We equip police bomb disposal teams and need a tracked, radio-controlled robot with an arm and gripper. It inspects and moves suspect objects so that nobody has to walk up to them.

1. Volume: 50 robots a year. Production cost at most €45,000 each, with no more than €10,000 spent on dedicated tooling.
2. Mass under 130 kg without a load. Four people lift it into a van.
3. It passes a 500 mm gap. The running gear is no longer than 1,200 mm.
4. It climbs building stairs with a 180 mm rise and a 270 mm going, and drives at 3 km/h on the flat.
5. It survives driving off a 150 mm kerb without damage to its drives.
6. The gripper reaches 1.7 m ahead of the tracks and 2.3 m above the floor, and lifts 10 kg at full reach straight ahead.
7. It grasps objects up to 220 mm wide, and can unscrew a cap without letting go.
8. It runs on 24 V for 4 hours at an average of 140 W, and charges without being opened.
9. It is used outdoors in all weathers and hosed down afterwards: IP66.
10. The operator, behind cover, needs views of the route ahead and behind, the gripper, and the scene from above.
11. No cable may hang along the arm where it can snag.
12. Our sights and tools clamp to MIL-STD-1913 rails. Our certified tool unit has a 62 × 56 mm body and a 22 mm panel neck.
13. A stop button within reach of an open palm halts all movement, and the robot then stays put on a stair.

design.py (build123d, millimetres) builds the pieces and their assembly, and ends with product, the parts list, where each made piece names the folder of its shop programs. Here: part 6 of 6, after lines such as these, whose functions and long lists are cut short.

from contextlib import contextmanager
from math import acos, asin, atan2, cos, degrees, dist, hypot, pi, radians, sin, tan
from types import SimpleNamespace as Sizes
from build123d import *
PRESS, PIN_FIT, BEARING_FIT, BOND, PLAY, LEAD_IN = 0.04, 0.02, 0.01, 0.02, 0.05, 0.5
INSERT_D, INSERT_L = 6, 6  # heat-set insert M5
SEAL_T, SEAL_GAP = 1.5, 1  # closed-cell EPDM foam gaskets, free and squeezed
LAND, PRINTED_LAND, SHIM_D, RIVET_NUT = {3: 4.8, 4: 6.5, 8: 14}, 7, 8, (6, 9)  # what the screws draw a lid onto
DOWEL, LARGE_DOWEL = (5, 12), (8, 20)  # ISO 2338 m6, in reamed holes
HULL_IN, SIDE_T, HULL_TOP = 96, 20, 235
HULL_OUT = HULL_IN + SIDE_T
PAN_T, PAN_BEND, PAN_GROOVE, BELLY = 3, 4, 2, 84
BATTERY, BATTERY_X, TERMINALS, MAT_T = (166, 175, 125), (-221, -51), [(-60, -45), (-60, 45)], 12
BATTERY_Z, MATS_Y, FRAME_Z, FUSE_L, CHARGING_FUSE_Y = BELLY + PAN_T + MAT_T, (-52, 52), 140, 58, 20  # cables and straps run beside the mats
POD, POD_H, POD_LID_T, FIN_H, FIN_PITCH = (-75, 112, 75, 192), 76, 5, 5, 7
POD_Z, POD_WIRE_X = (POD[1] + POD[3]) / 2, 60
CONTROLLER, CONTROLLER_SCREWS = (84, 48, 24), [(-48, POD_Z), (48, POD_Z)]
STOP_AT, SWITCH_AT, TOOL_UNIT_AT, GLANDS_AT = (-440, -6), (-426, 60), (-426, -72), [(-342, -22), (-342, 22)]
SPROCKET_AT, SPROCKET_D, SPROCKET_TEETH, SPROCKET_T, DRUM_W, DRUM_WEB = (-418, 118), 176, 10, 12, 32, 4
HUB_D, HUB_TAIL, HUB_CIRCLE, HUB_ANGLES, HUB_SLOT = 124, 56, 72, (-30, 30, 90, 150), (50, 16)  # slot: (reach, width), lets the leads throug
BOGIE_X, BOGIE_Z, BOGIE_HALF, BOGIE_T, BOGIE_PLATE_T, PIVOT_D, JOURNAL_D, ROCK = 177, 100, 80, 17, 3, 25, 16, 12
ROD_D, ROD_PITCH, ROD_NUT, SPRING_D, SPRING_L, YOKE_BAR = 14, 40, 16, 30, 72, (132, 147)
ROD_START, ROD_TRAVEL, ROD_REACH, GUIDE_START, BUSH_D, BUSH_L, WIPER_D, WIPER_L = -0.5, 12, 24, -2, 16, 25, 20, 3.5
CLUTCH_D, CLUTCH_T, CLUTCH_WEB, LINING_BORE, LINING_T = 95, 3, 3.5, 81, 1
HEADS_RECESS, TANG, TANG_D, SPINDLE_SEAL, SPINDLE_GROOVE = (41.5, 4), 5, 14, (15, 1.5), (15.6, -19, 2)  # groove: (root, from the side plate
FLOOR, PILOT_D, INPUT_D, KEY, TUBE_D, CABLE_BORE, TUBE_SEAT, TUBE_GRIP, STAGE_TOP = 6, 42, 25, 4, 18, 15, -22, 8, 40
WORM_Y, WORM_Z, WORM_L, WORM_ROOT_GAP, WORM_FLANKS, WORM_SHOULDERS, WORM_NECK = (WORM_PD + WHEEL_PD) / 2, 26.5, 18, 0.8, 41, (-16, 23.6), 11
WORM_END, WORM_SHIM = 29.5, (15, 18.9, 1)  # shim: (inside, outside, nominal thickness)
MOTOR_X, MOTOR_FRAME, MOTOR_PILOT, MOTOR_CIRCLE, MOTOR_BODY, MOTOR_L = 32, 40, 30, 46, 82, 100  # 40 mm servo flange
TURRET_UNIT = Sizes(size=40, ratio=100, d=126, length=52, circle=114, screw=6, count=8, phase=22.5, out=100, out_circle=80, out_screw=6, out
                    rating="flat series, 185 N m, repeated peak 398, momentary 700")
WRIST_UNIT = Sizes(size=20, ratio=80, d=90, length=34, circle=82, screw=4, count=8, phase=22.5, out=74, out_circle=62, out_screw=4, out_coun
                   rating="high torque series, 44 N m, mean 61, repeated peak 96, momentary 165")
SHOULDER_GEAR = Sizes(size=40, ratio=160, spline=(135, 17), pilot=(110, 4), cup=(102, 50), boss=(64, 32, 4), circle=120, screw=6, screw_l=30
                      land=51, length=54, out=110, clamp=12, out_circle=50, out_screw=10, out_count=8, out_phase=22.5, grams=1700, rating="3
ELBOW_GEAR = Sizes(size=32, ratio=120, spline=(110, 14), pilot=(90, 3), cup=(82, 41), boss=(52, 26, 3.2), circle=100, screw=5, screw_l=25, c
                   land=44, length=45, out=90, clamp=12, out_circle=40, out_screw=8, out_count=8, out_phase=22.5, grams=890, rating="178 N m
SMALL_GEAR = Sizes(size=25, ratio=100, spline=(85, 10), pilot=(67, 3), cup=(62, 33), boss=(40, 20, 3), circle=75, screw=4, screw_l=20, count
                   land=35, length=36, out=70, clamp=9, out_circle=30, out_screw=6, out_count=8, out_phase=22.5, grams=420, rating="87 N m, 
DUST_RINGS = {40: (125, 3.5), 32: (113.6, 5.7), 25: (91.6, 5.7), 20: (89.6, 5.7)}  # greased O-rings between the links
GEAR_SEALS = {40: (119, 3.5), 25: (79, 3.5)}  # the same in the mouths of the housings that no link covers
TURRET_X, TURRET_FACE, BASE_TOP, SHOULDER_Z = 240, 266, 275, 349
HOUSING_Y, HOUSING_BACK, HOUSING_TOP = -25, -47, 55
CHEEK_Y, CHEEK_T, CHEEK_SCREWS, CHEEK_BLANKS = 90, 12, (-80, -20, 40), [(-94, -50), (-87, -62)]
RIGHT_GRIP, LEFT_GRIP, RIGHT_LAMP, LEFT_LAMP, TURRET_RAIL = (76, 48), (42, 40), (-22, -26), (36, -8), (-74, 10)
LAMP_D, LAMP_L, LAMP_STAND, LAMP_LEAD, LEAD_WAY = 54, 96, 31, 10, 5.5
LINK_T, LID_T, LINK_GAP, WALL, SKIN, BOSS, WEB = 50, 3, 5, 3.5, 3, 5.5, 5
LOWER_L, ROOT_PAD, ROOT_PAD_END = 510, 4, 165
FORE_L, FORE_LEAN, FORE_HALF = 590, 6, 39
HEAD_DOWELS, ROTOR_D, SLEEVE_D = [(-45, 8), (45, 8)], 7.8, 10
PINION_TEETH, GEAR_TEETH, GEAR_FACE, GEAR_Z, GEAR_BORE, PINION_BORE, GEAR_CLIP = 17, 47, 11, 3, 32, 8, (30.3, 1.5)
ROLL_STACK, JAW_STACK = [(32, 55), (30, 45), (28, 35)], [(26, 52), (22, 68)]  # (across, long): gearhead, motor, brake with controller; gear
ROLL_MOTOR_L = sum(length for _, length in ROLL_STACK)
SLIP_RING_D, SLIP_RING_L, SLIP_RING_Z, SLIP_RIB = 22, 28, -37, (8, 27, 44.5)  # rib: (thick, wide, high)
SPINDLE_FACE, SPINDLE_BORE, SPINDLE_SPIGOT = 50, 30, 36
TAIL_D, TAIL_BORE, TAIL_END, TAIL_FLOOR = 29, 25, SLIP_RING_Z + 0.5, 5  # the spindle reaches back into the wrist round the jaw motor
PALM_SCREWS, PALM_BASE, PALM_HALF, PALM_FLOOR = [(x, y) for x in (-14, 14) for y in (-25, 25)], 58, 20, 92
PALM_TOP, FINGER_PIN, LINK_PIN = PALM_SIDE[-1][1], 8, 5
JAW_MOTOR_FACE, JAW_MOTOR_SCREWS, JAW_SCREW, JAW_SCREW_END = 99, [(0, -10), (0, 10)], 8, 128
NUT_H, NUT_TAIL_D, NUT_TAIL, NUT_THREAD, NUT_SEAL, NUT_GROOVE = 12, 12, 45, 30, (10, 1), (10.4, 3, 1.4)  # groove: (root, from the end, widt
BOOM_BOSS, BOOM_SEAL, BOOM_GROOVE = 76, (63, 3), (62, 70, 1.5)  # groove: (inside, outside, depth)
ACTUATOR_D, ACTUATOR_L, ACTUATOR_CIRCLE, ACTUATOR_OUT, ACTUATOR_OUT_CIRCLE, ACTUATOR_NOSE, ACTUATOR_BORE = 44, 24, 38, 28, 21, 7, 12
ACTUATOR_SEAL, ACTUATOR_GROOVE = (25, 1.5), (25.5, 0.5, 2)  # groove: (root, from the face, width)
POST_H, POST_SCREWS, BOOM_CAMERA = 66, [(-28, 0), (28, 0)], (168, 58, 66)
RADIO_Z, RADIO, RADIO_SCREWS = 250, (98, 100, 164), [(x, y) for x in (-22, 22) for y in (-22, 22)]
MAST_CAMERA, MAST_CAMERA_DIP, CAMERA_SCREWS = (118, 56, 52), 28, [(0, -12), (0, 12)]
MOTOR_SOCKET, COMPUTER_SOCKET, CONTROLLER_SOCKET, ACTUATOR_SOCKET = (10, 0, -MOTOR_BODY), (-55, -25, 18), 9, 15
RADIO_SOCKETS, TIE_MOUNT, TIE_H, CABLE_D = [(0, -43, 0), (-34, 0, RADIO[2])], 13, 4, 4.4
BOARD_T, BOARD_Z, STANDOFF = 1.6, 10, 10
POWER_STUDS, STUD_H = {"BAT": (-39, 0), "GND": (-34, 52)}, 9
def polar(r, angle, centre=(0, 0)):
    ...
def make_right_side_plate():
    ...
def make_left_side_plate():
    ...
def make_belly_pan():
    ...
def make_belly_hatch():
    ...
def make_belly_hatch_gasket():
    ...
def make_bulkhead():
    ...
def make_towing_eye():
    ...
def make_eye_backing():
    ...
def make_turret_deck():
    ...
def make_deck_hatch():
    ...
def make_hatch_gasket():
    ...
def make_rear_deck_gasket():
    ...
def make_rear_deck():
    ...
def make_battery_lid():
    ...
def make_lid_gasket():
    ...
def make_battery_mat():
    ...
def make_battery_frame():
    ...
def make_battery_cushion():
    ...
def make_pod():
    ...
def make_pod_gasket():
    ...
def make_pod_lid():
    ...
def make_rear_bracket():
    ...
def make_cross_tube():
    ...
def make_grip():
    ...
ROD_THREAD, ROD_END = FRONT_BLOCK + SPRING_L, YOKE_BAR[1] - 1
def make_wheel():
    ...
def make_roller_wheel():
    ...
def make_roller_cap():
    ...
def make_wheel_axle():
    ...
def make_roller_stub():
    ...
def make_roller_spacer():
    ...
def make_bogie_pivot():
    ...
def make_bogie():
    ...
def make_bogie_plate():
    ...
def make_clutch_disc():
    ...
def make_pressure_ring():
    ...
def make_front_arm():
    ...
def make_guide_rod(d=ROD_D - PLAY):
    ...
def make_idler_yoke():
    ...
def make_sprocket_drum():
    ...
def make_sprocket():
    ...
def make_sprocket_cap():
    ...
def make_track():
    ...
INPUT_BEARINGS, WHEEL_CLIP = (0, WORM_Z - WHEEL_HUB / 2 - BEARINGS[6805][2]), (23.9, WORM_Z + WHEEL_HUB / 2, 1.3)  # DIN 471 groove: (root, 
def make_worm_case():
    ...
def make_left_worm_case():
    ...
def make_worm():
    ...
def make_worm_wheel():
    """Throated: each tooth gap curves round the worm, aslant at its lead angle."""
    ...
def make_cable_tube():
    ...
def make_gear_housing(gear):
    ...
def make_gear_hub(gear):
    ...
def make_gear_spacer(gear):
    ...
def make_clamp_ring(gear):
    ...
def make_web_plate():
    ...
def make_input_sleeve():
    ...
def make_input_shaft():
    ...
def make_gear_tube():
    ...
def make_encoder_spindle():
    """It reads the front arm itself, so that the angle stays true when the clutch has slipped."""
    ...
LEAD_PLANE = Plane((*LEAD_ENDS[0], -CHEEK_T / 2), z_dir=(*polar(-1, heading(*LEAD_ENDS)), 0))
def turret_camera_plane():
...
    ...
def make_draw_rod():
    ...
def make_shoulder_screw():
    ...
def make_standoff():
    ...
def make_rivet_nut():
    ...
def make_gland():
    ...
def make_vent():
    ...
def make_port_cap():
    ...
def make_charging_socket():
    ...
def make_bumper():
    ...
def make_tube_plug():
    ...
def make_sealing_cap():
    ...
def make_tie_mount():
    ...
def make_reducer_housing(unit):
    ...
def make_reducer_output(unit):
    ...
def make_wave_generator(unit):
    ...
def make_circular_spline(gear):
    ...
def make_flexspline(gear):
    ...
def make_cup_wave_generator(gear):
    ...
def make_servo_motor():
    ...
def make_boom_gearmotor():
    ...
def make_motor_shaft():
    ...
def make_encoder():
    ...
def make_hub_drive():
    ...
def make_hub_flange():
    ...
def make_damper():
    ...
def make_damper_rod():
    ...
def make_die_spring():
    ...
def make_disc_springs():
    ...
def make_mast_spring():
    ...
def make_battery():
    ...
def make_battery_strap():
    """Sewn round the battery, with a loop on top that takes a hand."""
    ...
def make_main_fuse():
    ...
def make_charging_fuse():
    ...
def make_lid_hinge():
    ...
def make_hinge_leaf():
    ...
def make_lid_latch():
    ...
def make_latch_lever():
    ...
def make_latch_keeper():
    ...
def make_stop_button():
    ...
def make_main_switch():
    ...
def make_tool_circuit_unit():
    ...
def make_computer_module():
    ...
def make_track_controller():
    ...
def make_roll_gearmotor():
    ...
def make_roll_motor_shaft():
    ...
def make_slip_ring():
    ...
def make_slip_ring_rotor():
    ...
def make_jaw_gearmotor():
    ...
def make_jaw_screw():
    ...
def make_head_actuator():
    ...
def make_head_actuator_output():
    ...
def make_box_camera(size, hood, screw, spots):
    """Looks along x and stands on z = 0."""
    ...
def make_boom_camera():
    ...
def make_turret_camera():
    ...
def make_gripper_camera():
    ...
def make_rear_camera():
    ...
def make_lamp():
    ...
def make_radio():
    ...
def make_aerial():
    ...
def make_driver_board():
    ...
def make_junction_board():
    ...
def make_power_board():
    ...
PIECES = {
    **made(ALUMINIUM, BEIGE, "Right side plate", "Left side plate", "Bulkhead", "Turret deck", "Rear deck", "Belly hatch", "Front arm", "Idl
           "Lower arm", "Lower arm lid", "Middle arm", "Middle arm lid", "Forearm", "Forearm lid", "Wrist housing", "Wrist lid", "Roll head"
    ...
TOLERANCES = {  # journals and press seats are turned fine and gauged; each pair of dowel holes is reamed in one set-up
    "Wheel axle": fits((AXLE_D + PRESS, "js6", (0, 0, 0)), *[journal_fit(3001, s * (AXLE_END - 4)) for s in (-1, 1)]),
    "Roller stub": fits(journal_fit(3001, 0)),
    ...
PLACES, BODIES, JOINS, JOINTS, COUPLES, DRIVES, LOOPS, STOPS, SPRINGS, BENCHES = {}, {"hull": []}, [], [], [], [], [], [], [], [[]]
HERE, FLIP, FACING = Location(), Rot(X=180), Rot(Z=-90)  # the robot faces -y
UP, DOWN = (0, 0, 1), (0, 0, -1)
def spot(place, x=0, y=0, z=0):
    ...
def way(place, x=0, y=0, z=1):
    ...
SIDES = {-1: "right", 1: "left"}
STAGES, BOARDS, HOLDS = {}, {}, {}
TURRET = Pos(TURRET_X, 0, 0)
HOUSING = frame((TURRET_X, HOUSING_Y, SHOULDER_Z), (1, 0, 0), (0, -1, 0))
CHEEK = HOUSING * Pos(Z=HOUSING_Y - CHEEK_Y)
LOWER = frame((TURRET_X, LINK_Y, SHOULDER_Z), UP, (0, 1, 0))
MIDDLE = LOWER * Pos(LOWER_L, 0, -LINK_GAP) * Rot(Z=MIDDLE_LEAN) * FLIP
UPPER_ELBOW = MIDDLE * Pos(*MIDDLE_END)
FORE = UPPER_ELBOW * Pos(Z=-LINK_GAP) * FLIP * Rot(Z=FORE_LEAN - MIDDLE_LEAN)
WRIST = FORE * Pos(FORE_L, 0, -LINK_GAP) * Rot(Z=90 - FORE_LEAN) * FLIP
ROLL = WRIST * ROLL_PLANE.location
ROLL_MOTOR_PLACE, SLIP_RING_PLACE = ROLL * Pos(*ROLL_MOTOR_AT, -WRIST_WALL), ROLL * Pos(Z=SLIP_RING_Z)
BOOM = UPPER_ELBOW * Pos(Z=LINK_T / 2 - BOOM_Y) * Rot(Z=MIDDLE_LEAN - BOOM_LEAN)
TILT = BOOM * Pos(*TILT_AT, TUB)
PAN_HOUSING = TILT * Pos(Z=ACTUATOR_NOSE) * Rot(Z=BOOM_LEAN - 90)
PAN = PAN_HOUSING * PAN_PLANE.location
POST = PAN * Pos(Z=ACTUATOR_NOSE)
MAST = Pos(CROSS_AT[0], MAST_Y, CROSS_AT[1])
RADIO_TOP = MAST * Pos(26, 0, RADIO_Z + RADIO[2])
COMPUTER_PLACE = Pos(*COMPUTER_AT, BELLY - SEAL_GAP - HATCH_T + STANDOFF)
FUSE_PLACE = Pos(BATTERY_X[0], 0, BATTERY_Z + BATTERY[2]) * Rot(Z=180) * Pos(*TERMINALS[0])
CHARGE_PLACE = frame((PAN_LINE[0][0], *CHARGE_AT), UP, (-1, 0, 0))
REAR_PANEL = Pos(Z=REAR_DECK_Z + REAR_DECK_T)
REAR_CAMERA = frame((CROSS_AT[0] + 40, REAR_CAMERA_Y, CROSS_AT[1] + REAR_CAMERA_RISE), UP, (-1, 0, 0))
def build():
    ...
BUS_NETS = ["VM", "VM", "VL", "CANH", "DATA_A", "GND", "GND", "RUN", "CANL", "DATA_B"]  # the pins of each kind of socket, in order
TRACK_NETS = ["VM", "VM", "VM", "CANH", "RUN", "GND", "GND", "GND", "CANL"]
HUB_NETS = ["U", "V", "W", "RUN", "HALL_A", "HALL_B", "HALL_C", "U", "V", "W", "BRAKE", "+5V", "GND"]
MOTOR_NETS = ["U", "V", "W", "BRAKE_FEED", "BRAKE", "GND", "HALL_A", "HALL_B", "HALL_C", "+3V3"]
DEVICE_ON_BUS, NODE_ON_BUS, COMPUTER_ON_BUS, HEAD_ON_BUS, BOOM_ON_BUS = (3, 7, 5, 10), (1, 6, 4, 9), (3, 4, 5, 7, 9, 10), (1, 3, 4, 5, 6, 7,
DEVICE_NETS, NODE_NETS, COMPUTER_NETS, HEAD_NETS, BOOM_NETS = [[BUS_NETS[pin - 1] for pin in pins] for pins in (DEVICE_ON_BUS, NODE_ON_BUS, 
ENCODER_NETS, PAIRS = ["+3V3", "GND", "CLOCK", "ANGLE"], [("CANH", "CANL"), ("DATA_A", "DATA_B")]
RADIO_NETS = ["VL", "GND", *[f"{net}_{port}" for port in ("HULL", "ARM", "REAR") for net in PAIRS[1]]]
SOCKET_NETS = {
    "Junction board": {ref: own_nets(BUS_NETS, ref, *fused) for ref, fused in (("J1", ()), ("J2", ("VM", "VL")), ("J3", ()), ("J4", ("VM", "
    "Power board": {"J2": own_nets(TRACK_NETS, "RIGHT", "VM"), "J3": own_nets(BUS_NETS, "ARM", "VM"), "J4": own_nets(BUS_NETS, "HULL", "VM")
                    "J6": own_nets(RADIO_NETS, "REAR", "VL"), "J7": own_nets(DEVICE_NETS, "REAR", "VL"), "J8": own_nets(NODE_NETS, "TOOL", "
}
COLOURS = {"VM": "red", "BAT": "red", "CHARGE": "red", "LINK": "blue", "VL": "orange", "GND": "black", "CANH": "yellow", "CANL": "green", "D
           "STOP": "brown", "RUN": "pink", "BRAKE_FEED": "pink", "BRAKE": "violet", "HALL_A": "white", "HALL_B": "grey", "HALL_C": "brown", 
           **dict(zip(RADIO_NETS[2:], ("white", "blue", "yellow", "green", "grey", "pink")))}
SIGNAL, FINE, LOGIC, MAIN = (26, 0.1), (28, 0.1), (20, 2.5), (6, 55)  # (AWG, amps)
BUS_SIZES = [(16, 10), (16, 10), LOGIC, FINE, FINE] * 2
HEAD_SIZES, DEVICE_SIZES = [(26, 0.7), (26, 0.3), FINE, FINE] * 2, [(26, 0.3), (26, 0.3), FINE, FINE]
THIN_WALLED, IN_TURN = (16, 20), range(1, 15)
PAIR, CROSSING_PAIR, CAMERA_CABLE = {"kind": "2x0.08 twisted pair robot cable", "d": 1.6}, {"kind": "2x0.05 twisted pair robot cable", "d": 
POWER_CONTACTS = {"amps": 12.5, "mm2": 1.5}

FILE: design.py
FREE_LENGTHS = {
    "battery link": [35], "battery plus": [255], "switched plus": [170], "battery minus": [380], "stop loop": [140], "tool unit": [200],
    "charging plus": [160, 150], "charging minus": [80],
    "right track supply": [145, 290, 220], "right hub drive": [120, 290, 200], "right front arm motor": [95], "right front arm encoder": [115, 95],
    "left track supply": [145, 290, 220], "left hub drive": [120, 290, 200], "left front arm motor": [95], "left front arm encoder": [105, 95],
    "hull bus": [115, 290, 165], "hull cross link": [125], "computer": [150], "arm bus": [115, 290, 195], "turret motor": [120], "turret encoder": [145, 95],
    "radio": [170, 290], "rear camera": [180, 145], "mast camera": [140], "turret crossing": [80, 320, 65], "shoulder bus": [145], "shoulder motor": [85],
    "shoulder encoder": [95], "turret camera": [90], "right lamp": [105], "lamp branch": [55], "left lamp": [280], "elbow motor": [75], "elbow encoder": [115, 90],
    "upper elbow motor": [80], "upper elbow encoder": [120, 90], "wrist motor": [80], "wrist encoder": [120, 90], "shoulder crossing": [290, 115, 90],
    "elbow crossing": [190, 350, 150, 190], "upper elbow crossing": [100, 320, 190], "forearm bus": [115], "wrist crossing": [190, 290], "roll motor": [175],
    "slip ring": [90], "jaw motor": [125], "gripper camera": [180], "boom crossing": [110, 270, 110, 130],
    "boom motor": [95], "boom encoder": [155, 90], "tilt bus": [80, 85], "tilt crossing": [140], "boom camera": [145],
}
HARNESSES = []


def socket(name, ref, **more):
    return {"board": BOARDS[name].name, "ref": ref, "keyed": "by labels", **more}  # like sockets have no key of their own


def outlet(on, by, place, at, out, row=(0, 1, 0), **more):
    return {"on": on, "by": by, "at": spot(place, *at), "out": way(place, *out), "row": way(place, *row), **more}


def led(place, *points):
    """Points in that frame; the names of ties pass through."""
    return [p if isinstance(p, str) else spot(place, *p) for p in points]

def run(name, *stations):
    lengths = iter(FREE_LENGTHS.get(name, ()))
    return [item for k, station in enumerate(stations, 1) for item in ([station, next(lengths, 0)] if isinstance(station, str) and k < len(stations) else [station])]


def net_at(end, pin, net):
    nets = SOCKET_NETS.get(end.get("board", "").split("-")[0], {}).get(end.get("ref"))
    return nets[pin - 1] if nets else net


def branch(name, via, end, nets, sizes, pins=IN_TURN, end_pins=IN_TURN, cover=None, cable=None, pairs=PAIRS):
    """A run from end a of the last harness to a further end. CAN and data go as twisted pairs, unless the whole lead is twisted."""
    loom = HARNESSES[-1]
    start, key = loom["ends"]["a"], "abc"[len(loom["ends"])]
    loom["ends"][key], path = end, run(name, "a", *via, key)
    loom["holds"].update({tie: HOLDS[tie] for tie in via if isinstance(tie, str)})
    loom["runs"].append({"via": path, "cover": cover} if cover else path)
    if any(gauge in (16, 18) for gauge, _ in sizes):
        start.update(POWER_CONTACTS), end.update(POWER_CONTACTS)
    jackets = [({"kind": cable, "d": CABLE_D}, nets)] if cable else [(CROSSING_PAIR if name.endswith("crossing") else PAIR, pair) for pair in pairs if pair[0] in nets and cover != "twisted"]
    cores = [(net, ">".join(dict.fromkeys([net_at(start, a, net), net_at(end, b, net)])), a, b, *size) for net, a, b, size in zip(nets, pins, end_pins, sizes)]
    for kind, inside in jackets:
        loom["cables"].append({**kind, "from": "a", "to": key, "cores": [[label, str(a), str(b), COLOURS[net], amps] for net, label, a, b, _, amps in cores if net in inside]})
    loom["wires"] += [[label, f"a.{a}", f"{key}.{b}", f"AWG{gauge} {'PTFE flex' if gauge in THIN_WALLED else 'silicone'} {COLOURS[net]}", amps]
                      for net, label, a, b, gauge, amps in cores if not any(net in inside for _, inside in jackets)]


def harness(name, after, start, *first_branch, **more):
    HARNESSES.append({"name": name, "after": after, "ends": {"a": start}, "holds": {}, "runs": [], "wires": [], "cables": []})
    branch(name, *first_branch, **more)


def wire_stage(joint, after, motor_way, encoder_way, hand=1, at=MOTOR_SOCKET, across=MOTOR_FRAME):
    stage, angle = STAGES[joint], -45 * hand
    HOLDS["motor"] = {"by": "tape", "on": stage.by[0], "at": spot(stage.place, 90, hand * (WORM_Y - across / 2 - 1.3), WORM_Z), "along": way(stage.place, 1, 0, 0)}
    harness(f"{joint} motor", after, socket(joint, "J3"), motor_way, outlet(stage.by[0], "Micro-Fit 2x6", stage.motor, at, DOWN), MOTOR_NETS, [(16, 7.5)] * 3 + [(24, 0.25)] * 2 + [FINE] * 5)
    lead = outlet(stage.encoder, "lead", stage.place * Rot(Z=angle), (PILOT_D / 2 - 0.1, 0, STAGE_TOP - 0.7), (1, 0, 0), pitch=1)
    harness(f"{joint} encoder", after, socket(joint, "J4"), encoder_way, lead, ENCODER_NETS, [FINE] * 4)


def hollow(joint):
    """Through a joint's hollow shaft, from the encoder to the output."""
    return led(STAGES[joint].place, (0, 0, STAGE_TOP - 4), (0, 0, 10), (0, 0, TUBE_SEAT if joint != "boom" else -6))


def wire_hull():
    after, top, floor = "Battery frame-1", BATTERY_Z + BATTERY[2], BELLY + PAN_T
    rear, front, y = BATTERY_X[0] - TERMINALS[0][0], BATTERY_X[1] + TERMINALS[0][0], TERMINALS[1][1]
    pole = lambda copy, x, side, out: outlet(copy, "ring M5", HERE, (x, side * y, top), out, UP)
    stud = lambda side: outlet("Main switch-1", "screw", REAR_PANEL * Pos(*SWITCH_AT), (5 * side, 0, -30), DOWN)
    harness("battery link", "Main fuse-1", pole("Battery-1", rear, -1, (0.8, -0.6, 0)), [], pole("Battery-2", front, -1, (-0.8, -0.6, 0)), ["LINK"], [MAIN])
    harness("battery plus", "Main fuse-1", outlet("Main fuse-1", "screw", FUSE_PLACE, (FUSE_L, 0, 2), (1, 0, 0)), led(HERE, (-312, y, 226), (-370, 50, 190), (-412, 55, 175)), stud(1), ["BAT"], [MAIN])
    lug = lambda net, ref, out: socket("power", ref, by="ring M5", at=spot(BOARDS["power"].place, *POWER_STUDS[net], BOARD_T + STUD_H), out=way(HERE, *out), row=UP)
    harness("switched plus", "Main fuse-1", lug("BAT", "J1", (0, 1, 0)), led(HERE, (-426, 40, 116), (-434, 54, 160)), stud(-1), ["BAT"], [MAIN])
    harness("battery minus", "Main fuse-1", lug("GND", "J11", (1, 0, 0)), led(HERE, (-380, 54, 125), (-372, 62, 175), (-350, 62, 212), (-312, 62, 226), (-160, 62, 227)), pole("Battery-2", front, 1, (-0.8, 0.6, 0)), ["GND"], [MAIN])
    charger = lambda side: outlet("Charging socket-1", "solder", CHARGE_PLACE, (3.5 * side, 0, -18), DOWN)
    harness("charging plus", "Charging fuse-1", outlet("Charging fuse-1", "screw", FUSE_PLACE, (FUSE_L - 14, CHARGING_FUSE_Y, 2), (1, 0, 0)),
            led(HERE, (-314, 28, 220), "bulkhead", (-350, -40, 188), (-410, -40, 180)), charger(1), ["CHARGE"], [(16, 8)])
    harness("charging minus", after, socket("power", "J10"), led(HERE, (-420, -38, 150)), charger(-1), ["GND"], [(16, 8)], (2,))
    harness("stop loop", after, socket("power", "J9"), led(HERE, (-434, -16, 130), (-446, -4, 156)), outlet("Stop button-1", "ferrule", REAR_PANEL * Pos(*STOP_AT), (0, 0, -42), DOWN, pitch=8), ["STOP", "RUN"], [(20, 3)] * 2)
    harness("tool unit", after, socket("power", "J8"), led(HERE, (-356, -2, 152), (-392, -30, 160), (-422, -68, 190)), outlet("Tool circuit unit-1", "lead", REAR_PANEL * Pos(*TOOL_UNIT_AT), (0, 0, -16), DOWN, pitch=2.5),
            NODE_NETS, [(16, 7)] * 2 + [FINE] * 2)
    for k, (side, name) in enumerate(SIDES.items(), 1):
        flank = lambda *points: led(HERE, *[p if isinstance(p, str) else (p[0], side * p[1], p[2]) for p in points])
        plug = lambda by, z: outlet(f"Track controller-{k}", by, HERE, (0, side * (HULL_OUT + POD_H - CONTROLLER[2]), POD_Z + z), (0, -side, 0), (1, 0, 0))
        for lead, out, d in (("bus", 32, 6.8), ("supply", 69, 7.2), ("hub", 82, 8)):  # beside the mats, so that the batteries lift out
            for n, x in enumerate((-280, 8), 1):
                HOLDS[f"{name} {lead} {n}"] = {"by": "tape", "on": "Belly pan-1", "at": spot(HERE, x, side * out, floor + d / 2), "along": way(HERE, 1, 0, 0)}
        harness(f"{name} track supply", after, socket("power", "J2" if side < 0 else "J5"),
                flank((-342, 50, 146), (-335, 68, 120), (-312, 69, 92), f"{name} supply 1", f"{name} supply 2", (38, 69, 93), (54, 72, 118), (57, 76, 150), (60, 106, 161), (35, 132, 161)), plug("Mini-Fit 2x5", CONTROLLER_SOCKET),
                TRACK_NETS, [*[(16, 8)] * 3, FINE, (20, 0.5)] * 2, cover="braid")
        tail = SPROCKET_AT[0] + HUB_TAIL / 2  # the leads leave it forward, in line with the side plate's slot
        hub = outlet(f"Hub drive-{k}", "lead", HERE, (tail, side * (HULL_IN - 14), SPROCKET_AT[1]), (1, 0, 0),
                     pins={str(n + 1): spot(HERE, tail, side * (HULL_IN - 14) + 2.6 * (n % 5 - 2), SPROCKET_AT[1] + 2.6 * (n // 5 - 1)) for n in range(len(HUB_NETS))})
        harness(f"{name} hub drive", after, hub, flank((-360, 82, 114), (-322, 82, 94), f"{name} hub 1", f"{name} hub 2", (45, 82, 94), (66, 82, 122), (60, 106, 143), (35, 132, 143)),
                plug("Mini-Fit 2x7", -CONTROLLER_SOCKET), HUB_NETS, [(16, 11) if net in ("U", "V", "W") else (20, 0.4) if net in ("RUN", "BRAKE") else SIGNAL for net in HUB_NETS], cover="braid")
        wire_stage(f"{name} front arm", after, flank((132, 50, 146)), flank((145, 64, 124), "motor", (262, 60, 96)), -side)
    harness("hull bus", after, socket("power", "J4"), led(HERE, (-335, 13, 134), (-324, 20, 114), (-308, 29, 91), "left bus 1", "left bus 2", (40, 30, 93), (53, 26, 118), (57, 36, 152), (64, 56, 142)), socket("left front arm", "J1"), BUS_NETS, BUS_SIZES, cover="braid")
    harness("hull cross link", after, socket("left front arm", "J2"), led(HERE, (68, 24, 132), (84, 0, 122), (68, -24, 132)), socket("right front arm", "J1"), BUS_NETS, BUS_SIZES)
    harness("computer", after, socket("right front arm", "J2"), led(HERE, (85, -56, 135), (125, -28, 130), (160, -25, 110)),
            outlet("Computer module-1", "Micro-Fit 2x3", COMPUTER_PLACE, COMPUTER_SOCKET, (-1, 0, 0)), COMPUTER_NETS, [(20, 0.5), FINE, FINE] * 2, COMPUTER_ON_BUS)
    harness("arm bus", after, socket("power", "J3"), led(HERE, (-335, -13, 134), (-324, -20, 114), (-308, -29, 91), "right bus 1", "right bus 2", (40, -30, 93), (53, -26, 118), (72, -24, 156), (112, -14, 146)), socket("turret", "J1"), BUS_NETS, BUS_SIZES, cover="braid")
    wire_stage("turret", "@turret deck", led(HERE, (68, 14, 145), (88, 32, 182)), led(HERE, (70, -10, 140), (110, 0, 180), "motor", (208, -25, 172)))


def wire_mast():
    radio = MAST * Pos(Z=RADIO_Z)
    harness("radio", "@mast", socket("power", "J6", after="Battery frame-1", fitted_in_place=True), led(HERE, (-385, 32, 150), (-348, 22, 195), "gland 2", (-340, 30, 340), (-360, 80, 430)),
            outlet("Radio-1", "M8 8", radio, RADIO_SOCKETS[0], DOWN), RADIO_NETS, [(26, 0.8)] * 2 + [SIGNAL] * 6, cable="4x2x0.14 twisted PUR cable")
    harness("rear camera", "@mast", socket("power", "J7", after="Battery frame-1", fitted_in_place=True), led(HERE, (-385, -36, 150), (-348, -22, 195), "gland 1", (-338, -18, 296), (-318, -22, 328), (-310, -42, 342)),
            outlet("Rear camera-1", "lead", REAR_CAMERA, (0, 0, 0), DOWN, pitch=1), DEVICE_NETS, DEVICE_SIZES, cable=CAMERA_CABLE)
    harness("mast camera", "@mast", outlet("Radio-1", "M8 4", radio, RADIO_SOCKETS[1], UP), led(RADIO_TOP, (-60, 0, 100), (-40, 0, 122)),
            outlet("Mast camera-1", "lead", RADIO_TOP * MAST_CAMERA_SEAT.location, (-MAST_CAMERA[0] / 2, 0, MAST_CAMERA[2] / 2), (-1, 0, 0), pitch=1), DEVICE_NETS, DEVICE_SIZES, cable=CAMERA_CABLE)


def wire_turret():
    after = "Turret camera-1"
    harness("turret crossing", after, socket("turret", "J2", after="@turret deck"),
            [*led(HERE, (128, 18, 148), "turret feed", (205, 16, 148), (236, 1, 152)), *hollow("turret"), *led(TURRET, (0, -2, 258), (0, -20, 273), (0, -38, 274)), *led(HOUSING, (6, -58, 30), (28, -54, 18), "turret foot", (64, -26, 36))],
            socket("turret junction", "J1", fitted_in_place=True), BUS_NETS, BUS_SIZES)
    harness("shoulder bus", after, socket("turret junction", "J3"), led(HOUSING, (52, 38, 47), (20, 44, 44), (-30, 46, 44)), socket("shoulder", "J2"), BUS_NETS, BUS_SIZES)
    wire_stage("shoulder", after, led(HOUSING, (-110, 8, 46), (-129, -18, 34)), led(HOUSING, (-82, 0, 36), (-50, 6, 38), (-30, 15, 36)))
    harness("turret camera", after, socket("turret junction", "J4"), led(HOUSING, (54, 12, 44), (72, 10, 38), (77, 17, 30)),
            outlet("Turret camera-1", "lead", HOUSING * turret_camera_plane().location, (0, 10, 0), DOWN, (1, 0, 0), pitch=1.2), DEVICE_NETS, DEVICE_SIZES, DEVICE_ON_BUS, cover="twisted")
    lamp = lambda k, place: outlet(f"Lamp-{k}", "lead", place, (-LAMP_LEAD, 0, -LID_T - 0.5), DOWN, pitch=2)
    inline = lambda out, mate: {"by": "JST SM 2", "at": spot(HOUSING, 26, -48, 46), "out": way(HOUSING, *polar(out, 35), 0), "row": way(HOUSING), "body": "turret", "mates": mate, "fitted_in_place": True}
    harness("right lamp", "@turret cheek", socket("turret junction", "J2", fitted_in_place=True), led(HOUSING, (34, -22, 44), (-14, -28, 46)), lamp(2, HOUSING * Pos(*RIGHT_LAMP, HOUSING_TOP + LID_T)), ["VL", "GND"], [(26, 0.4)] * 2, (3, 6))
    branch("lamp branch", led(HOUSING, (50, -28, 46)), inline(1, "left lamp.a"), ["VL", "GND"], [(26, 0.4)] * 2, (3, 7))
    harness("left lamp", "@turret cheek", inline(-1, "right lamp.c"),
            [*led(HOUSING, (-4, -62, 36)), *led(TURRET, (-5, -40, 270), (-9, -12, 273), (-9, 8, 272), (0, 22, BASE_TOP - 5), (0, CHEEK_Y, BASE_TOP - 5)), *led(CHEEK * LEAD_PLANE.location, (0, 0, -6), (0, 0, -65))],
            lamp(1, CHEEK * Pos(*LEFT_LAMP, -CHEEK_T) * FLIP), ["VL", "GND"], [(26, 0.4)] * 2)


def wire_arm():
    after = "@roll head"
    ends = {"elbow": LOWER * Pos(LOWER_L, 0) * Rot(Z=180), "upper elbow": FORE, "wrist": FORE * Pos(FORE_L, 0) * Rot(Z=180)}
    for joint, place in ends.items():
        wire_stage(joint, after, led(place, (176, 10, 41), (150, 4, 30)), led(place, (172, -14, 34), (130, -28, 32), "motor", (28, -28, 39)))
    into = lambda joint: [*led(ends[joint], (236, -18, 40), (208, -23, 28), (160, -24, 11), (112, -29, 10), joint, (50, -27, 28), (20, -11, 51)), *hollow(joint)]
    out_of = {"fitted_in_place": True}
    harness("shoulder crossing", after, socket("shoulder", "J1"), [*led(HOUSING, (-32, 19, 46), (-14, 9, 50)), *hollow("shoulder"), *led(LOWER, (0, 0, 18), (30, 0, 34), "lower root", "lower middle", (248, -12, 40))],
            socket("elbow", "J2", **out_of), BUS_NETS, BUS_SIZES)
    harness("elbow crossing", after, socket("elbow", "J1"), [*into("elbow"), *led(MIDDLE, (0, 0, 36), (12, -10, 53), (42, -30, 52), (60, -35, 40), (78, -28, 18), "middle root", "middle knee", (350, 28, 14), (392, 40, 40))],
            socket("middle junction", "J1", **out_of), BUS_NETS, BUS_SIZES)
    harness("upper elbow crossing", after, socket("middle junction", "J3"), [*led(MIDDLE, (455, 62, 40), "middle fore", (556, 74, 34)), *led(UPPER_ELBOW, (-30, -34, 43), (-8, -16, 45), (0, 0, 30)), *into("upper elbow")[::-1]],
            socket("upper elbow", "J1", **out_of), BUS_NETS, BUS_SIZES)
    harness("forearm bus", after, socket("upper elbow", "J2"), led(FORE, (266, 8, 40), (295, 0, 34), (324, -8, 40)), socket("wrist", "J2"), BUS_NETS, BUS_SIZES)
    harness("wrist crossing", after, socket("wrist", "J1"), [*into("wrist"), *led(WRIST, (2, 1, 44), (26, 8, 61), (54, 11, 48))], socket("wrist junction", "J1", **out_of), BUS_NETS, BUS_SIZES)
    harness("roll motor", after, socket("wrist junction", "J2"), led(WRIST, (46, 32, 50), (4, 30, 44), (-28, 8, 46), (-28, -18, 52)),
            outlet("Roll gearmotor-1", "Micro-Fit 2x2", ROLL_MOTOR_PLACE, (0, 0, -ROLL_MOTOR_L), DOWN), NODE_NETS, [(22, 2)] * 2 + [FINE] * 2, NODE_ON_BUS)
    harness("slip ring", after, socket("wrist junction", "J4"), led(WRIST, (92, 28, 48), (74, 16, 52), (70, 2, 40)), outlet("Slip ring-1", "lead", SLIP_RING_PLACE, (0, 0, -SLIP_RING_L), DOWN, pitch=1.2), HEAD_NETS, [(26, 1.3), *HEAD_SIZES[1:4]] * 2, HEAD_ON_BUS)
    rotor = lambda y: outlet("Slip ring rotor-1", "lead", SLIP_RING_PLACE, (0, y, 6), UP, (1, 0, 0), pitch=1.2)
    beside = lambda d, *places: led(ROLL, *[(*polar(d / 2, angle), z) for angle, z in places])
    (head_d, head_l), (motor_d, _) = JAW_STACK
    harness("jaw motor", after, rotor(-2), [*beside((motor_d + TAIL_BORE) / 2, (270, -23), (270, 0), (270, 18)), *beside(head_d, (290, 28), (340, 33))],
            outlet("Jaw gearmotor-1", "solder", ROLL, (motor_d / 2 + 1, 0, JAW_MOTOR_FACE - head_l), DOWN, pitch=2), NODE_NETS, [(26, 1.3)] * 2 + [FINE] * 2, pairs=())
    harness("gripper camera", after, rotor(2), [*beside((motor_d + TAIL_BORE) / 2, (90, -23), (90, 0), (90, 18)), *beside((head_d + SPINDLE_BORE) / 2, (120, 30), (180, 36), (225, 46), (180, 58), (120, 65))],
            outlet("Gripper camera-1", "solder", ROLL, (0, PALM_HALF, GRIPPER_CAMERA_Z + 2), (0, -1, 0), (1, 0, 0), pitch=1.5), DEVICE_NETS, [(30, 0.1)] * 4, pairs=())  # the rotor's own leads


def wire_boom():
    after = BOARDS["boom"].name
    harness("boom crossing", after, socket("middle junction", "J4", after="@roll head"),
            [*led(MIDDLE, (450, 82, 40), "middle boom", (552, 100, 36)), *led(UPPER_ELBOW, (-30, 0, 41), (-8, 0, 41)), *hollow("boom")[::-1],
             *led(BOOM, (18, -12, 51), (48, -22, 30), "boom root", (126, 9, 11), "boom middle", (240, 53, 22), (260, 66, 41))], socket("boom", "J1", fitted_in_place=True),
            BOOM_NETS, [(22, 2), *HEAD_SIZES[1:4]] * 2 + [(20, 0.1)], BOOM_ON_BUS, BOOM_ON_BUS)
    wire_stage("boom", after, led(BOOM, (192, 62, 42), (160, 34, 30)), led(BOOM, (196, 46, 36), (145, 10, 38), "motor", (34, -18, 39)), at=(0, 0, -MOTOR_L), across=32)
    back = lambda k, place, x, **more: outlet(f"Head actuator-{k}", "JST GH 8", place, (x, 0, -ACTUATOR_L), DOWN, keyed="both sockets are alike and joined pin to pin", **more)
    harness("tilt bus", after, socket("boom", "J2"), led(BOOM, (272, 100, 41), "boom head", (368, 109, 10)), back(1, TILT, -ACTUATOR_SOCKET), HEAD_NETS, HEAD_SIZES, HEAD_ON_BUS)
    harness("tilt crossing", "Head actuator-2", back(1, TILT, ACTUATOR_SOCKET, after="Head actuator-1"), [*led(TILT, (8, 0, -35), (0, 0, -24), (0, 0, 8)), *led(PAN_HOUSING, (-6, -8, 20), (-28, -4, 26))],
            back(2, PAN, -ACTUATOR_SOCKET, fitted_in_place=True), HEAD_NETS, HEAD_SIZES)
    harness("boom camera", "Boom camera-1", back(2, PAN, ACTUATOR_SOCKET, fitted_in_place=True), [*led(PAN, (10, 0, -42), (0, 0, -30), (0, 0, 10)), *led(POST, (-4, 0, 34))],
            outlet("Boom camera-1", "lead", POST, (0, 0, POST_H), DOWN, pitch=1.2), DEVICE_NETS, DEVICE_SIZES, [HEAD_ON_BUS.index(pin) + 1 for pin in DEVICE_ON_BUS], cover="spiral")


def harnesses():
    for lay in (wire_hull, wire_mast, wire_turret, wire_arm, wire_boom):
        lay()
    return HARNESSES


def copies(piece, part):
    return [FACING * place * part for place in PLACES[piece]]


if __name__ == "__main__":
    build()
    assembly = Compound(children=[
        *copies("Belly pan", make_belly_pan()),  # Belly pan
        *copies("Towing eye", make_towing_eye()),  # Towing eye
        *copies("Eye backing", make_eye_backing()),  # Eye backing
        *copies("Bulkhead", make_bulkhead()),  # Bulkhead
        *copies("Right side plate", make_right_side_plate()),  # Right side plate
        *copies("Cable tube", make_cable_tube()),  # Cable tube
        *copies("Input sleeve", make_input_sleeve()),  # Input sleeve
        *copies("Input shaft", make_input_shaft()),  # Input shaft
        *copies("Gear tube", make_gear_tube()),  # Gear tube
        *copies("Encoder spindle", make_encoder_spindle()),  # Encoder spindle
        *copies("Gear housing 25", make_gear_housing(SMALL_GEAR)),  # Gear housing 25
        *copies("Gear hub 25", make_gear_hub(SMALL_GEAR)),  # Gear hub 25
        *copies("Gear spacer 25", make_gear_spacer(SMALL_GEAR)),  # Gear spacer 25
        *copies("Gear shim 25", make_gear_shim(SMALL_GEAR)),  # Gear shim 25
        *copies("Clamp ring 25", make_clamp_ring(SMALL_GEAR)),  # Clamp ring 25
        *copies("Gear housing 32", make_gear_housing(ELBOW_GEAR)),  # Gear housing 32
        *copies("Gear hub 32", make_gear_hub(ELBOW_GEAR)),  # Gear hub 32
        *copies("Gear spacer 32", make_gear_spacer(ELBOW_GEAR)),  # Gear spacer 32
        *copies("Gear shim 32", make_gear_shim(ELBOW_GEAR)),  # Gear shim 32
        *copies("Clamp ring 32", make_clamp_ring(ELBOW_GEAR)),  # Clamp ring 32
        *copies("Gear housing 40", make_gear_housing(SHOULDER_GEAR)),  # Gear housing 40
        *copies("Gear hub 40", make_gear_hub(SHOULDER_GEAR)),  # Gear hub 40
        *copies("Gear spacer 40", make_gear_spacer(SHOULDER_GEAR)),  # Gear spacer 40
        *copies("Gear shim 40", make_gear_shim(SHOULDER_GEAR)),  # Gear shim 40
        *copies("Clamp ring 40", make_clamp_ring(SHOULDER_GEAR)),  # Clamp ring 40
        *copies("Worm case", make_worm_case()),  # Worm case
        *copies("Worm", make_worm()),  # Worm
        *copies("Worm wheel", make_worm_wheel()),  # Worm wheel
        *copies("Pod", make_pod()),  # Pod
        *copies("Bogie pivot", make_bogie_pivot()),  # Bogie pivot
        *copies("Roller stub", make_roller_stub()),  # Roller stub
        *copies("Wheel", make_wheel()),  # Wheel
        *copies("Roller wheel", make_roller_wheel()),  # Roller wheel
        *copies("Roller cap", make_roller_cap()),  # Roller cap
        *copies("Roller spacer", make_roller_spacer()),  # Roller spacer
        *copies("Left side plate", make_left_side_plate()),  # Left side plate
        *copies("Left worm case", make_left_worm_case()),  # Left worm case
        *copies("Driver board", make_driver_board()),  # Driver board
        *copies("Power board", make_power_board()),  # Power board
        *copies("Belly hatch gasket", make_belly_hatch_gasket()),  # Belly hatch gasket
        *copies("Belly hatch", make_belly_hatch()),  # Belly hatch
        *copies("Battery mat", make_battery_mat()),  # Battery mat
        *copies("Battery frame", make_battery_frame()),  # Battery frame
        *copies("Pod gasket", make_pod_gasket()),  # Pod gasket
        *copies("Pod lid", make_pod_lid()),  # Pod lid
        *copies("Turret deck", make_turret_deck()),  # Turret deck
        *copies("Hatch gasket", make_hatch_gasket()),  # Hatch gasket
        *copies("Deck hatch", make_deck_hatch()),  # Deck hatch
        *copies("Rear deck gasket", make_rear_deck_gasket()),  # Rear deck gasket
        *copies("Rear deck", make_rear_deck()),  # Rear deck
        *copies("Battery lid", make_battery_lid()),  # Battery lid
        *copies("Lid gasket", make_lid_gasket()),  # Lid gasket
        *copies("Rear bracket", make_rear_bracket()),  # Rear bracket
        *copies("Grip", make_grip()),  # Grip
        *copies("Rear camera clamp", make_rear_camera_clamp()),  # Rear camera clamp
        *copies("Cross tube", make_cross_tube()),  # Cross tube
        *copies("Mast foot", make_mast_foot()),  # Mast foot
        *copies("Spring block", make_spring_block()),  # Spring block
        *copies("Mast tube", make_mast_tube()),  # Mast tube
        *copies("Mast flange", make_mast_flange()),  # Mast flange
        *copies("Mast camera mount", make_mast_camera_mount()),  # Mast camera mount
        *copies("Pressure ring", make_pressure_ring()),  # Pressure ring
        *copies("Clutch disc", make_clutch_disc()),  # Clutch disc
        *copies("Front arm", make_front_arm()),  # Front arm
        *copies("Idler yoke", make_idler_yoke()),  # Idler yoke
        *copies("Wheel axle", make_wheel_axle()),  # Wheel axle
        *copies("Guide rod", make_guide_rod()),  # Guide rod
        *copies("Bogie", make_bogie()),  # Bogie
        *copies("Bogie plate", make_bogie_plate()),  # Bogie plate
        *copies("Sprocket drum", make_sprocket_drum()),  # Sprocket drum
        *copies("Sprocket", make_sprocket()),  # Sprocket
        *copies("Sprocket cap", make_sprocket_cap()),  # Sprocket cap
        *copies("Turret base", make_turret_base()),  # Turret base
        *copies("Turret housing", make_turret_housing()),  # Turret housing
        *copies("Junction board", make_junction_board()),  # Junction board
        *copies("Lower arm", make_lower_arm()),  # Lower arm
        *copies("Web plate", make_web_plate()),  # Web plate
        *copies("Rest pad", make_rest_pad()),  # Rest pad
        *copies("Middle arm", make_middle_arm()),  # Middle arm
        *copies("Forearm", make_forearm()),  # Forearm
        *copies("Rail", make_rail()),  # Rail
        *copies("Wrist housing", make_wrist_housing()),  # Wrist housing
        *copies("Roll pinion", make_roll_pinion()),  # Roll pinion
        *copies("Roll head", make_roll_head()),  # Roll head

        *copies("Roll spindle", make_roll_spindle()),  # Roll spindle
        *copies("Roll gear", make_roll_gear()),  # Roll gear
        *copies("Lower arm lid gasket", make_lower_arm_lid_gasket()),  # Lower arm lid gasket
        *copies("Lower arm lid", make_lower_arm_lid()),  # Lower arm lid
        *copies("Elbow cover gasket", make_elbow_cover_gasket()),  # Elbow cover gasket
        *copies("Elbow cover", make_elbow_cover()),  # Elbow cover
        *copies("Shoulder cover", make_shoulder_cover()),  # Shoulder cover
        *copies("Turret cheek", make_turret_cheek()),  # Turret cheek
        *copies("Trunnion", make_trunnion()),  # Trunnion
        *copies("Middle arm lid gasket", make_middle_arm_lid_gasket()),  # Middle arm lid gasket
        *copies("Middle arm lid", make_middle_arm_lid()),  # Middle arm lid
        *copies("Forearm lid gasket", make_forearm_lid_gasket()),  # Forearm lid gasket
        *copies("Forearm lid", make_forearm_lid()),  # Forearm lid
        *copies("Forearm cover gasket", make_forearm_cover_gasket()),  # Forearm cover gasket
        *copies("Forearm cover", make_forearm_cover()),  # Forearm cover
        *copies("Wrist lid gasket", make_wrist_lid_gasket()),  # Wrist lid gasket
        *copies("Wrist lid", make_wrist_lid()),  # Wrist lid
        *copies("Wrist cover gasket", make_wrist_cover_gasket()),  # Wrist cover gasket
        *copies("Wrist cover", make_wrist_cover()),  # Wrist cover
        *copies("Turret lid gasket", make_turret_lid_gasket()),  # Turret lid gasket
        *copies("Turret lid", make_turret_lid()),  # Turret lid
        *copies("Palm", make_palm()),  # Palm
        *copies("Jaw nut", make_jaw_nut()),  # Jaw nut
        *copies("Finger", make_finger()),  # Finger
        *copies("Finger pad", make_finger_pad()),  # Finger pad
        *copies("Jaw link", make_jaw_link()),  # Jaw link
        *copies("Pivot cover", make_pivot_cover()),  # Pivot cover
        *copies("Boom pivot", make_boom_pivot()),  # Boom pivot
        *copies("Boom", make_boom()),  # Boom
        *copies("Boom hatch", make_boom_hatch()),  # Boom hatch
        *copies("Pan cap", make_pan_cap()),  # Pan cap
        *copies("Boom lid gasket", make_boom_lid_gasket()),  # Boom lid gasket
        *copies("Boom lid", make_boom_lid()),  # Boom lid
        *copies("Boom cover gasket", make_boom_cover_gasket()),  # Boom cover gasket
        *copies("Boom cover", make_boom_cover()),  # Boom cover
        *copies("Pan housing", make_pan_housing()),  # Pan housing
        *copies("Camera post", make_camera_post()),  # Camera post
        *copies("Pan lid gasket", make_pan_lid_gasket()),  # Pan lid gasket
        *copies("Pan lid", make_pan_lid()),  # Pan lid
        *copies("Standoff", make_standoff()),  # Standoff
        *copies("Rivet nut", make_rivet_nut()),  # Rivet nut
        *copies("Circular spline 25", make_circular_spline(SMALL_GEAR)),  # Circular spline 25
        *copies("Flexspline 25", make_flexspline(SMALL_GEAR)),  # Flexspline 25
        *copies("Cup wave generator 25", make_cup_wave_generator(SMALL_GEAR)),  # Cup wave generator 25
        *copies("Retaining ring 25", make_retaining_ring(SMALL_GEAR)),  # Retaining ring 25
        *copies("Bearing 708 inner ring", make_inner_ring(708)),  # Bearing 708 inner ring
        *copies("Bearing 708 outer ring", make_outer_ring(708)),  # Bearing 708 outer ring
        *copies("Circular spline 32", make_circular_spline(ELBOW_GEAR)),  # Circular spline 32
        *copies("Flexspline 32", make_flexspline(ELBOW_GEAR)),  # Flexspline 32
        *copies("Cup wave generator 32", make_cup_wave_generator(ELBOW_GEAR)),  # Cup wave generator 32
        *copies("Retaining ring 32", make_retaining_ring(ELBOW_GEAR)),  # Retaining ring 32
        *copies("Bearing 908 inner ring", make_inner_ring(908)),  # Bearing 908 inner ring
        *copies("Bearing 908 outer ring", make_outer_ring(908)),  # Bearing 908 outer ring
        *copies("Circular spline 40", make_circular_spline(SHOULDER_GEAR)),  # Circular spline 40
        *copies("Flexspline 40", make_flexspline(SHOULDER_GEAR)),  # Flexspline 40
        *copies("Cup wave generator 40", make_cup_wave_generator(SHOULDER_GEAR)),  # Cup wave generator 40
        *copies("Retaining ring 40", make_retaining_ring(SHOULDER_GEAR)),  # Retaining ring 40
        *copies("Bearing 1108 inner ring", make_inner_ring(1108)),  # Bearing 1108 inner ring
        *copies("Bearing 1108 outer ring", make_outer_ring(1108)),  # Bearing 1108 outer ring
        *copies("Gear seal 25", make_o_ring(*GEAR_SEALS[25])),  # Gear seal 25
        *copies("Gear seal 40", make_o_ring(*GEAR_SEALS[40])),  # Gear seal 40
        *copies("Spindle seal", make_o_ring(*SPINDLE_SEAL)),  # Spindle seal
        *copies("Bearing 71800 inner ring", make_inner_ring(71800)),  # Bearing 71800 inner ring
        *copies("Bearing 71800 outer ring", make_outer_ring(71800)),  # Bearing 71800 outer ring
        *copies("Servo motor", make_servo_motor()),  # Servo motor
        *copies("Servo motor shaft", make_motor_shaft()),  # Servo motor shaft
        *copies("Encoder ring", make_ring(TUBE_D, 28, 4)),  # Encoder ring
        *copies("Encoder", make_encoder()),  # Encoder
        *copies("Hub drive", make_hub_drive()),  # Hub drive
        *copies("Hub flange", make_hub_flange()),  # Hub flange
        *copies("Bearing 3001 inner ring", make_inner_ring(3001)),  # Bearing 3001 inner ring
        *copies("Bearing 3001 outer ring", make_outer_ring(3001)),  # Bearing 3001 outer ring
        *copies("Computer module", make_computer_module()),  # Computer module
        *copies("Battery", make_battery()),  # Battery
        *copies("Main fuse", make_main_fuse()),  # Main fuse
        *copies("Charging fuse", make_charging_fuse()),  # Charging fuse
        *copies("Terminal nut", make_nut(5, 8, 4.7)),  # Terminal nut
        *copies("Track controller", make_track_controller()),  # Track controller
        *copies("Reducer 40 housing", make_reducer_housing(TURRET_UNIT)),  # Reducer 40 housing
        *copies("Reducer 40 output", make_reducer_output(TURRET_UNIT)),  # Reducer 40 output
        *copies("Wave generator 40", make_wave_generator(TURRET_UNIT)),  # Wave generator 40
        *copies("Tie mount", make_tie_mount()),  # Tie mount
        *copies("Dust ring 40", make_o_ring(*DUST_RINGS[40])),  # Dust ring 40
        *copies("Shim", make_ring(4.1, SHIM_D, SEAL_GAP)),  # Shim
        *copies("Vent", make_vent()),  # Vent
        *copies("Stop button", make_stop_button()),  # Stop button
        *copies("Panel nut", make_nut(22, 27, 4)),  # Panel nut
        *copies("Main switch", make_main_switch()),  # Main switch
        *copies("Tool circuit unit", make_tool_circuit_unit()),  # Tool circuit unit
        *copies("Cable gland", make_gland()),  # Cable gland
        *copies("Battery cushion", make_battery_cushion()),  # Battery cushion
        *copies("Lid hinge", make_lid_hinge()),  # Lid hinge
        *copies("Hinge leaf", make_hinge_leaf()),  # Hinge leaf
        *copies("Latch keeper", make_latch_keeper()),  # Latch keeper
        *copies("Lid latch", make_lid_latch()),  # Lid latch
        *copies("Latch lever", make_latch_lever()),  # Latch lever
        *copies("Insert", make_ring(5, INSERT_D, INSERT_L, -INSERT_L)),  # Insert
        *copies("Rear camera", make_rear_camera()),  # Rear camera
        *copies("Mast spring", make_mast_spring()),  # Mast spring
        *copies("Radio", make_radio()),  # Radio
        *copies("Mast camera", make_box_camera(MAST_CAMERA, 22, 4, CAMERA_SCREWS)),  # Mast camera
        *copies("Aerial", make_aerial()),  # Aerial
        *copies("Tube plug", make_tube_plug()),  # Tube plug
        *copies("Sealing cap", make_sealing_cap()),  # Sealing cap
        *copies("Worm shim", make_ring(*WORM_SHIM)),  # Worm shim
        *copies("Clutch lining", make_ring(LINING_BORE, CLUTCH_D - 0.5, LINING_T)),  # Clutch lining
        *copies("Disc springs", make_disc_springs()),  # Disc springs
        *copies("Die spring", make_die_spring()),  # Die spring
        *copies("Rod nut", make_nut(ROD_NUT, 24, YOKE_BAR[0] - ROD_THREAD)),  # Rod nut
        *copies("Guide bush", make_ring(ROD_D, BUSH_D, BUSH_L)),  # Guide bush
        *copies("Rod wiper", make_ring(ROD_D - PLAY, WIPER_D, WIPER_L)),  # Rod wiper
        *copies("Draw rod", make_draw_rod()),  # Draw rod
        *copies("Draw washer", make_ring(8.4, 16, 1.6)),  # Draw washer
        *copies("Draw nut", make_draw_nut()),  # Draw nut
        *copies("Wheel circlip", make_wheel_circlip()),  # Wheel circlip
        *copies("Dowel", make_pin(*DOWEL)),  # Dowel
        *copies("Large dowel", make_pin(*LARGE_DOWEL)),  # Large dowel
        *copies("Port cap", make_port_cap()),  # Port cap
        *copies("Bumper", make_bumper()),  # Bumper
        *copies("Charging socket", make_charging_socket()),  # Charging socket
        *copies("Battery strap", make_battery_strap()),  # Battery strap
        *copies("Rotor sleeve", make_ring(ROTOR_D - 0.3, SLEEVE_D - BOND, 5)),  # Rotor sleeve
        *copies("Nut seal", make_o_ring(*NUT_SEAL)),  # Nut seal
        *copies("Head seal", make_o_ring(*ACTUATOR_SEAL)),  # Head seal
        *copies("Boom seal", make_o_ring(*BOOM_SEAL)),  # Boom seal
        *copies("Long key", make_long_key()),  # Long key
        *copies("Bogie bush", make_ring(JOURNAL_D, JOURNAL_D + 2, 15)),  # Bogie bush
        *copies("Damper", make_damper()),  # Damper
        *copies("Damper rod", make_damper_rod()),  # Damper rod
        *copies("Shoulder screw", make_shoulder_screw()),  # Shoulder screw
        *copies("Washer M8", make_ring(8.4, 24, 2)),  # Washer M8
        *copies("Track", make_track()),  # Track
        *copies("Turret camera", make_turret_camera()),  # Turret camera
        *copies("Dust ring 32", make_o_ring(*DUST_RINGS[32])),  # Dust ring 32
        *copies("Reducer 20 housing", make_reducer_housing(WRIST_UNIT)),  # Reducer 20 housing
        *copies("Reducer 20 output", make_reducer_output(WRIST_UNIT)),  # Reducer 20 output
        *copies("Wave generator 20", make_wave_generator(WRIST_UNIT)),  # Wave generator 20
        *copies("Dust ring 25", make_o_ring(*DUST_RINGS[25])),  # Dust ring 25
        *copies("Dust ring 20", make_o_ring(*DUST_RINGS[20])),  # Dust ring 20
        *copies("Slip ring", make_slip_ring()),  # Slip ring
        *copies("Slip ring rotor", make_slip_ring_rotor()),  # Slip ring rotor
        *copies("Roll gearmotor", make_roll_gearmotor()),  # Roll gearmotor
        *copies("Roll motor shaft", make_roll_motor_shaft()),  # Roll motor shaft
        *copies("Bearing 6807 inner ring", make_inner_ring(6807)),  # Bearing 6807 inner ring
        *copies("Bearing 6807 outer ring", make_outer_ring(6807)),  # Bearing 6807 outer ring
        *copies("Key", make_key()),  # Key
        *copies("Circlip 32", make_circlip(*GEAR_CLIP)),  # Circlip 32
        *copies("Bearing 6804 inner ring", make_inner_ring(6804)),  # Bearing 6804 inner ring
        *copies("Bearing 6804 outer ring", make_outer_ring(6804)),  # Bearing 6804 outer ring
        *copies("Blanking plug", make_pin(LEAD_WAY + 1.25, 3.5)),  # Blanking plug
        *copies("Lamp", make_lamp()),  # Lamp
        *copies("Jaw gearmotor", make_jaw_gearmotor()),  # Jaw gearmotor
        *copies("Jaw screw", make_jaw_screw()),  # Jaw screw
        *copies("Gripper camera", make_gripper_camera()),  # Gripper camera
        *copies("Link pin", make_pin(LINK_PIN, 20)),  # Link pin
        *copies("Finger pin", make_pin(FINGER_PIN, 2 * PALM_HALF)),  # Finger pin
        *copies("Bearing 6805 inner ring", make_inner_ring(6805)),  # Bearing 6805 inner ring
        *copies("Bearing 6805 outer ring", make_outer_ring(6805)),  # Bearing 6805 outer ring
        *copies("Boom gearmotor", make_boom_gearmotor()),  # Boom gearmotor
        *copies("Boom gearmotor shaft", make_motor_shaft()),  # Boom gearmotor shaft
        *copies("Circlip 25", make_circlip(WHEEL_CLIP[0])),  # Circlip 25
        *copies("Head actuator", make_head_actuator()),  # Head actuator
        *copies("Head actuator output", make_head_actuator_output()),  # Head actuator output
        *copies("Boom camera", make_boom_camera()),  # Boom camera
        *copies("Button screw M3x12, thread lock", make_screw("Button", 3, 12)),  # Button screw M3x12, thread lock
        *copies("Button screw M3x6, thread lock", make_screw("Button", 3, 6)),  # Button screw M3x6, thread lock
        *copies("Button screw M3x8, thread lock", make_screw("Button", 3, 8)),  # Button screw M3x8, thread lock
        *copies("Button screw M4x12, thread lock", make_screw("Button", 4, 12)),  # Button screw M4x12, thread lock
        *copies("Button screw M4x20, thread lock", make_screw("Button", 4, 20)),  # Button screw M4x20, thread lock
        *copies("Button screw M4x30, thread lock", make_screw("Button", 4, 30)),  # Button screw M4x30, thread lock
        *copies("Button screw M4x8, thread lock", make_screw("Button", 4, 8)),  # Button screw M4x8, thread lock
        *copies("Button screw M5x12, thread lock", make_screw("Button", 5, 12)),  # Button screw M5x12, thread lock
        *copies("Button screw M5x30, thread lock", make_screw("Button", 5, 30)),  # Button screw M5x30, thread lock
        *copies("Button screw M5x8, thread lock", make_screw("Button", 5, 8)),  # Button screw M5x8, thread lock
        *copies("Button screw M6x12, thread lock", make_screw("Button", 6, 12)),  # Button screw M6x12, thread lock
        *copies("Button screw M6x16, class 10.9", make_screw("Button", 6, 16)),  # Button screw M6x16, class 10.9
        *copies("Button screw M6x16, thread lock", make_screw("Button", 6, 16)),  # Button screw M6x16, thread lock
        *copies("Button screw M6x20, class 10.9", make_screw("Button", 6, 20)),  # Button screw M6x20, class 10.9
        *copies("Button screw M6x20, thread lock", make_screw("Button", 6, 20)),  # Button screw M6x20, thread lock
        *copies("Button screw M8x12, thread lock", make_screw("Button", 8, 12)),  # Button screw M8x12, thread lock
        *copies("Button screw M8x20, thread lock", make_screw("Button", 8, 20)),  # Button screw M8x20, thread lock
        *copies("Button screw M8x25, class 10.9", make_screw("Button", 8, 25)),  # Button screw M8x25, class 10.9
        *copies("Cap screw M4x10", make_screw("Cap", 4, 10)),  # Cap screw M4x10
        *copies("Cap screw M4x14", make_screw("Cap", 4, 14)),  # Cap screw M4x14
        *copies("Cap screw M4x16", make_screw("Cap", 4, 16)),  # Cap screw M4x16
        *copies("Cap screw M4x16, class 12.9", make_screw("Cap", 4, 16)),  # Cap screw M4x16, class 12.9
        *copies("Cap screw M4x25", make_screw("Cap", 4, 25)),  # Cap screw M4x25
        *copies("Cap screw M4x35", make_screw("Cap", 4, 35)),  # Cap screw M4x35
        *copies("Cap screw M5x20", make_screw("Cap", 5, 20)),  # Cap screw M5x20
        *copies("Cap screw M5x25", make_screw("Cap", 5, 25)),  # Cap screw M5x25
        *copies("Cap screw M6x30", make_screw("Cap", 6, 30)),  # Cap screw M6x30
        *copies("Cap screw M6x70", make_screw("Cap", 6, 70)),  # Cap screw M6x70
        *copies("Cap screw M8x20", make_screw("Cap", 8, 20)),  # Cap screw M8x20
        *copies("Cap screw M8x25", make_screw("Cap", 8, 25)),  # Cap screw M8x25
        *copies("Cap screw M8x40", make_screw("Cap", 8, 40)),  # Cap screw M8x40
        *copies("Cap screw M10x30, class 12.9", make_screw("Cap", 10, 30)),  # Cap screw M10x30, class 12.9
        *copies("Countersunk screw M3x12", make_screw("Countersunk", 3, 12)),  # Countersunk screw M3x12
        *copies("Countersunk screw M3x30", make_screw("Countersunk", 3, 30)),  # Countersunk screw M3x30
        *copies("Countersunk screw M4x10", make_screw("Countersunk", 4, 10)),  # Countersunk screw M4x10
        *copies("Countersunk screw M4x12", make_screw("Countersunk", 4, 12)),  # Countersunk screw M4x12
        *copies("Countersunk screw M4x16", make_screw("Countersunk", 4, 16)),  # Countersunk screw M4x16
        *copies("Countersunk screw M4x16, class 10.9", make_screw("Countersunk", 4, 16)),  # Countersunk screw M4x16, class 10.9
        *copies("Countersunk screw M4x20", make_screw("Countersunk", 4, 20)),  # Countersunk screw M4x20
        *copies("Countersunk screw M4x20, class 10.9", make_screw("Countersunk", 4, 20)),  # Countersunk screw M4x20, class 10.9
        *copies("Countersunk screw M5x25, class 10.9", make_screw("Countersunk", 5, 25)),  # Countersunk screw M5x25, class 10.9
        *copies("Countersunk screw M6x16, class 10.9", make_screw("Countersunk", 6, 16)),  # Countersunk screw M6x16, class 10.9
        *copies("Countersunk screw M6x20, class 10.9", make_screw("Countersunk", 6, 20)),  # Countersunk screw M6x20, class 10.9
        *copies("Countersunk screw M6x30, class 10.9", make_screw("Countersunk", 6, 30)),  # Countersunk screw M6x30, class 10.9
        *copies("Countersunk screw M6x35", make_screw("Countersunk", 6, 35)),  # Countersunk screw M6x35
        *copies("Set screw M5x12", make_screw("Set", 5, 12)),  # Set screw M5x12
    ])

    product = {
        "name": "Avenger tracked EOD robot with arm",
        "yearly": 50,
        "pieces": PIECES,
        "tolerances": TOLERANCES,
        "bodies": BODIES,
        "joins": JOINS,
        "joints": JOINTS,
        "stops": STOPS,
        "loops": LOOPS,
        "couples": COUPLES,
        "springs": SPRINGS,
        "rolls": {"along": way(HERE, 1, 0, 0), "wheels": [[f"{name} track", f"Sprocket-{k}"] for k, name in enumerate(SIDES.values(), 1)]},
        "drives": DRIVES,
        "tools": [{"on": "Finger-1", "at": spot(ROLL, 10, 0, 270), "payload_kg": 10}],  # at full stretch only forward: sideways it would tip, so the controller shortens the reach
        "harnesses": harnesses(),
        "order": BENCHES[0],
        "show": [
            {"move": {"shoulder": 35, "elbow": 50, "upper elbow": 35, "wrist": -45, "boom": -50, "tilt": 15, "jaw nut": JAW_STROKE}, "seconds": 2},
            {"move": {"claw roll": 90, "pan": 20}, "seconds": 0.8},
            {"move": {"jaw nut": 3}, "seconds": 0.7},
            {"move": {"shoulder": -10, "elbow": 45, "turret": 70, "wrist": -60, "tilt": 35, "pan": 0}, "seconds": 1.5},
            {"move": {"turret": -45, "roll": -400}, "seconds": 1.5},
        ],
        "spec": {"grams": 105000, "volts": 24, "watts": 140, "run_hours": 4, "ip": 66, "use": "outdoor"},
    }
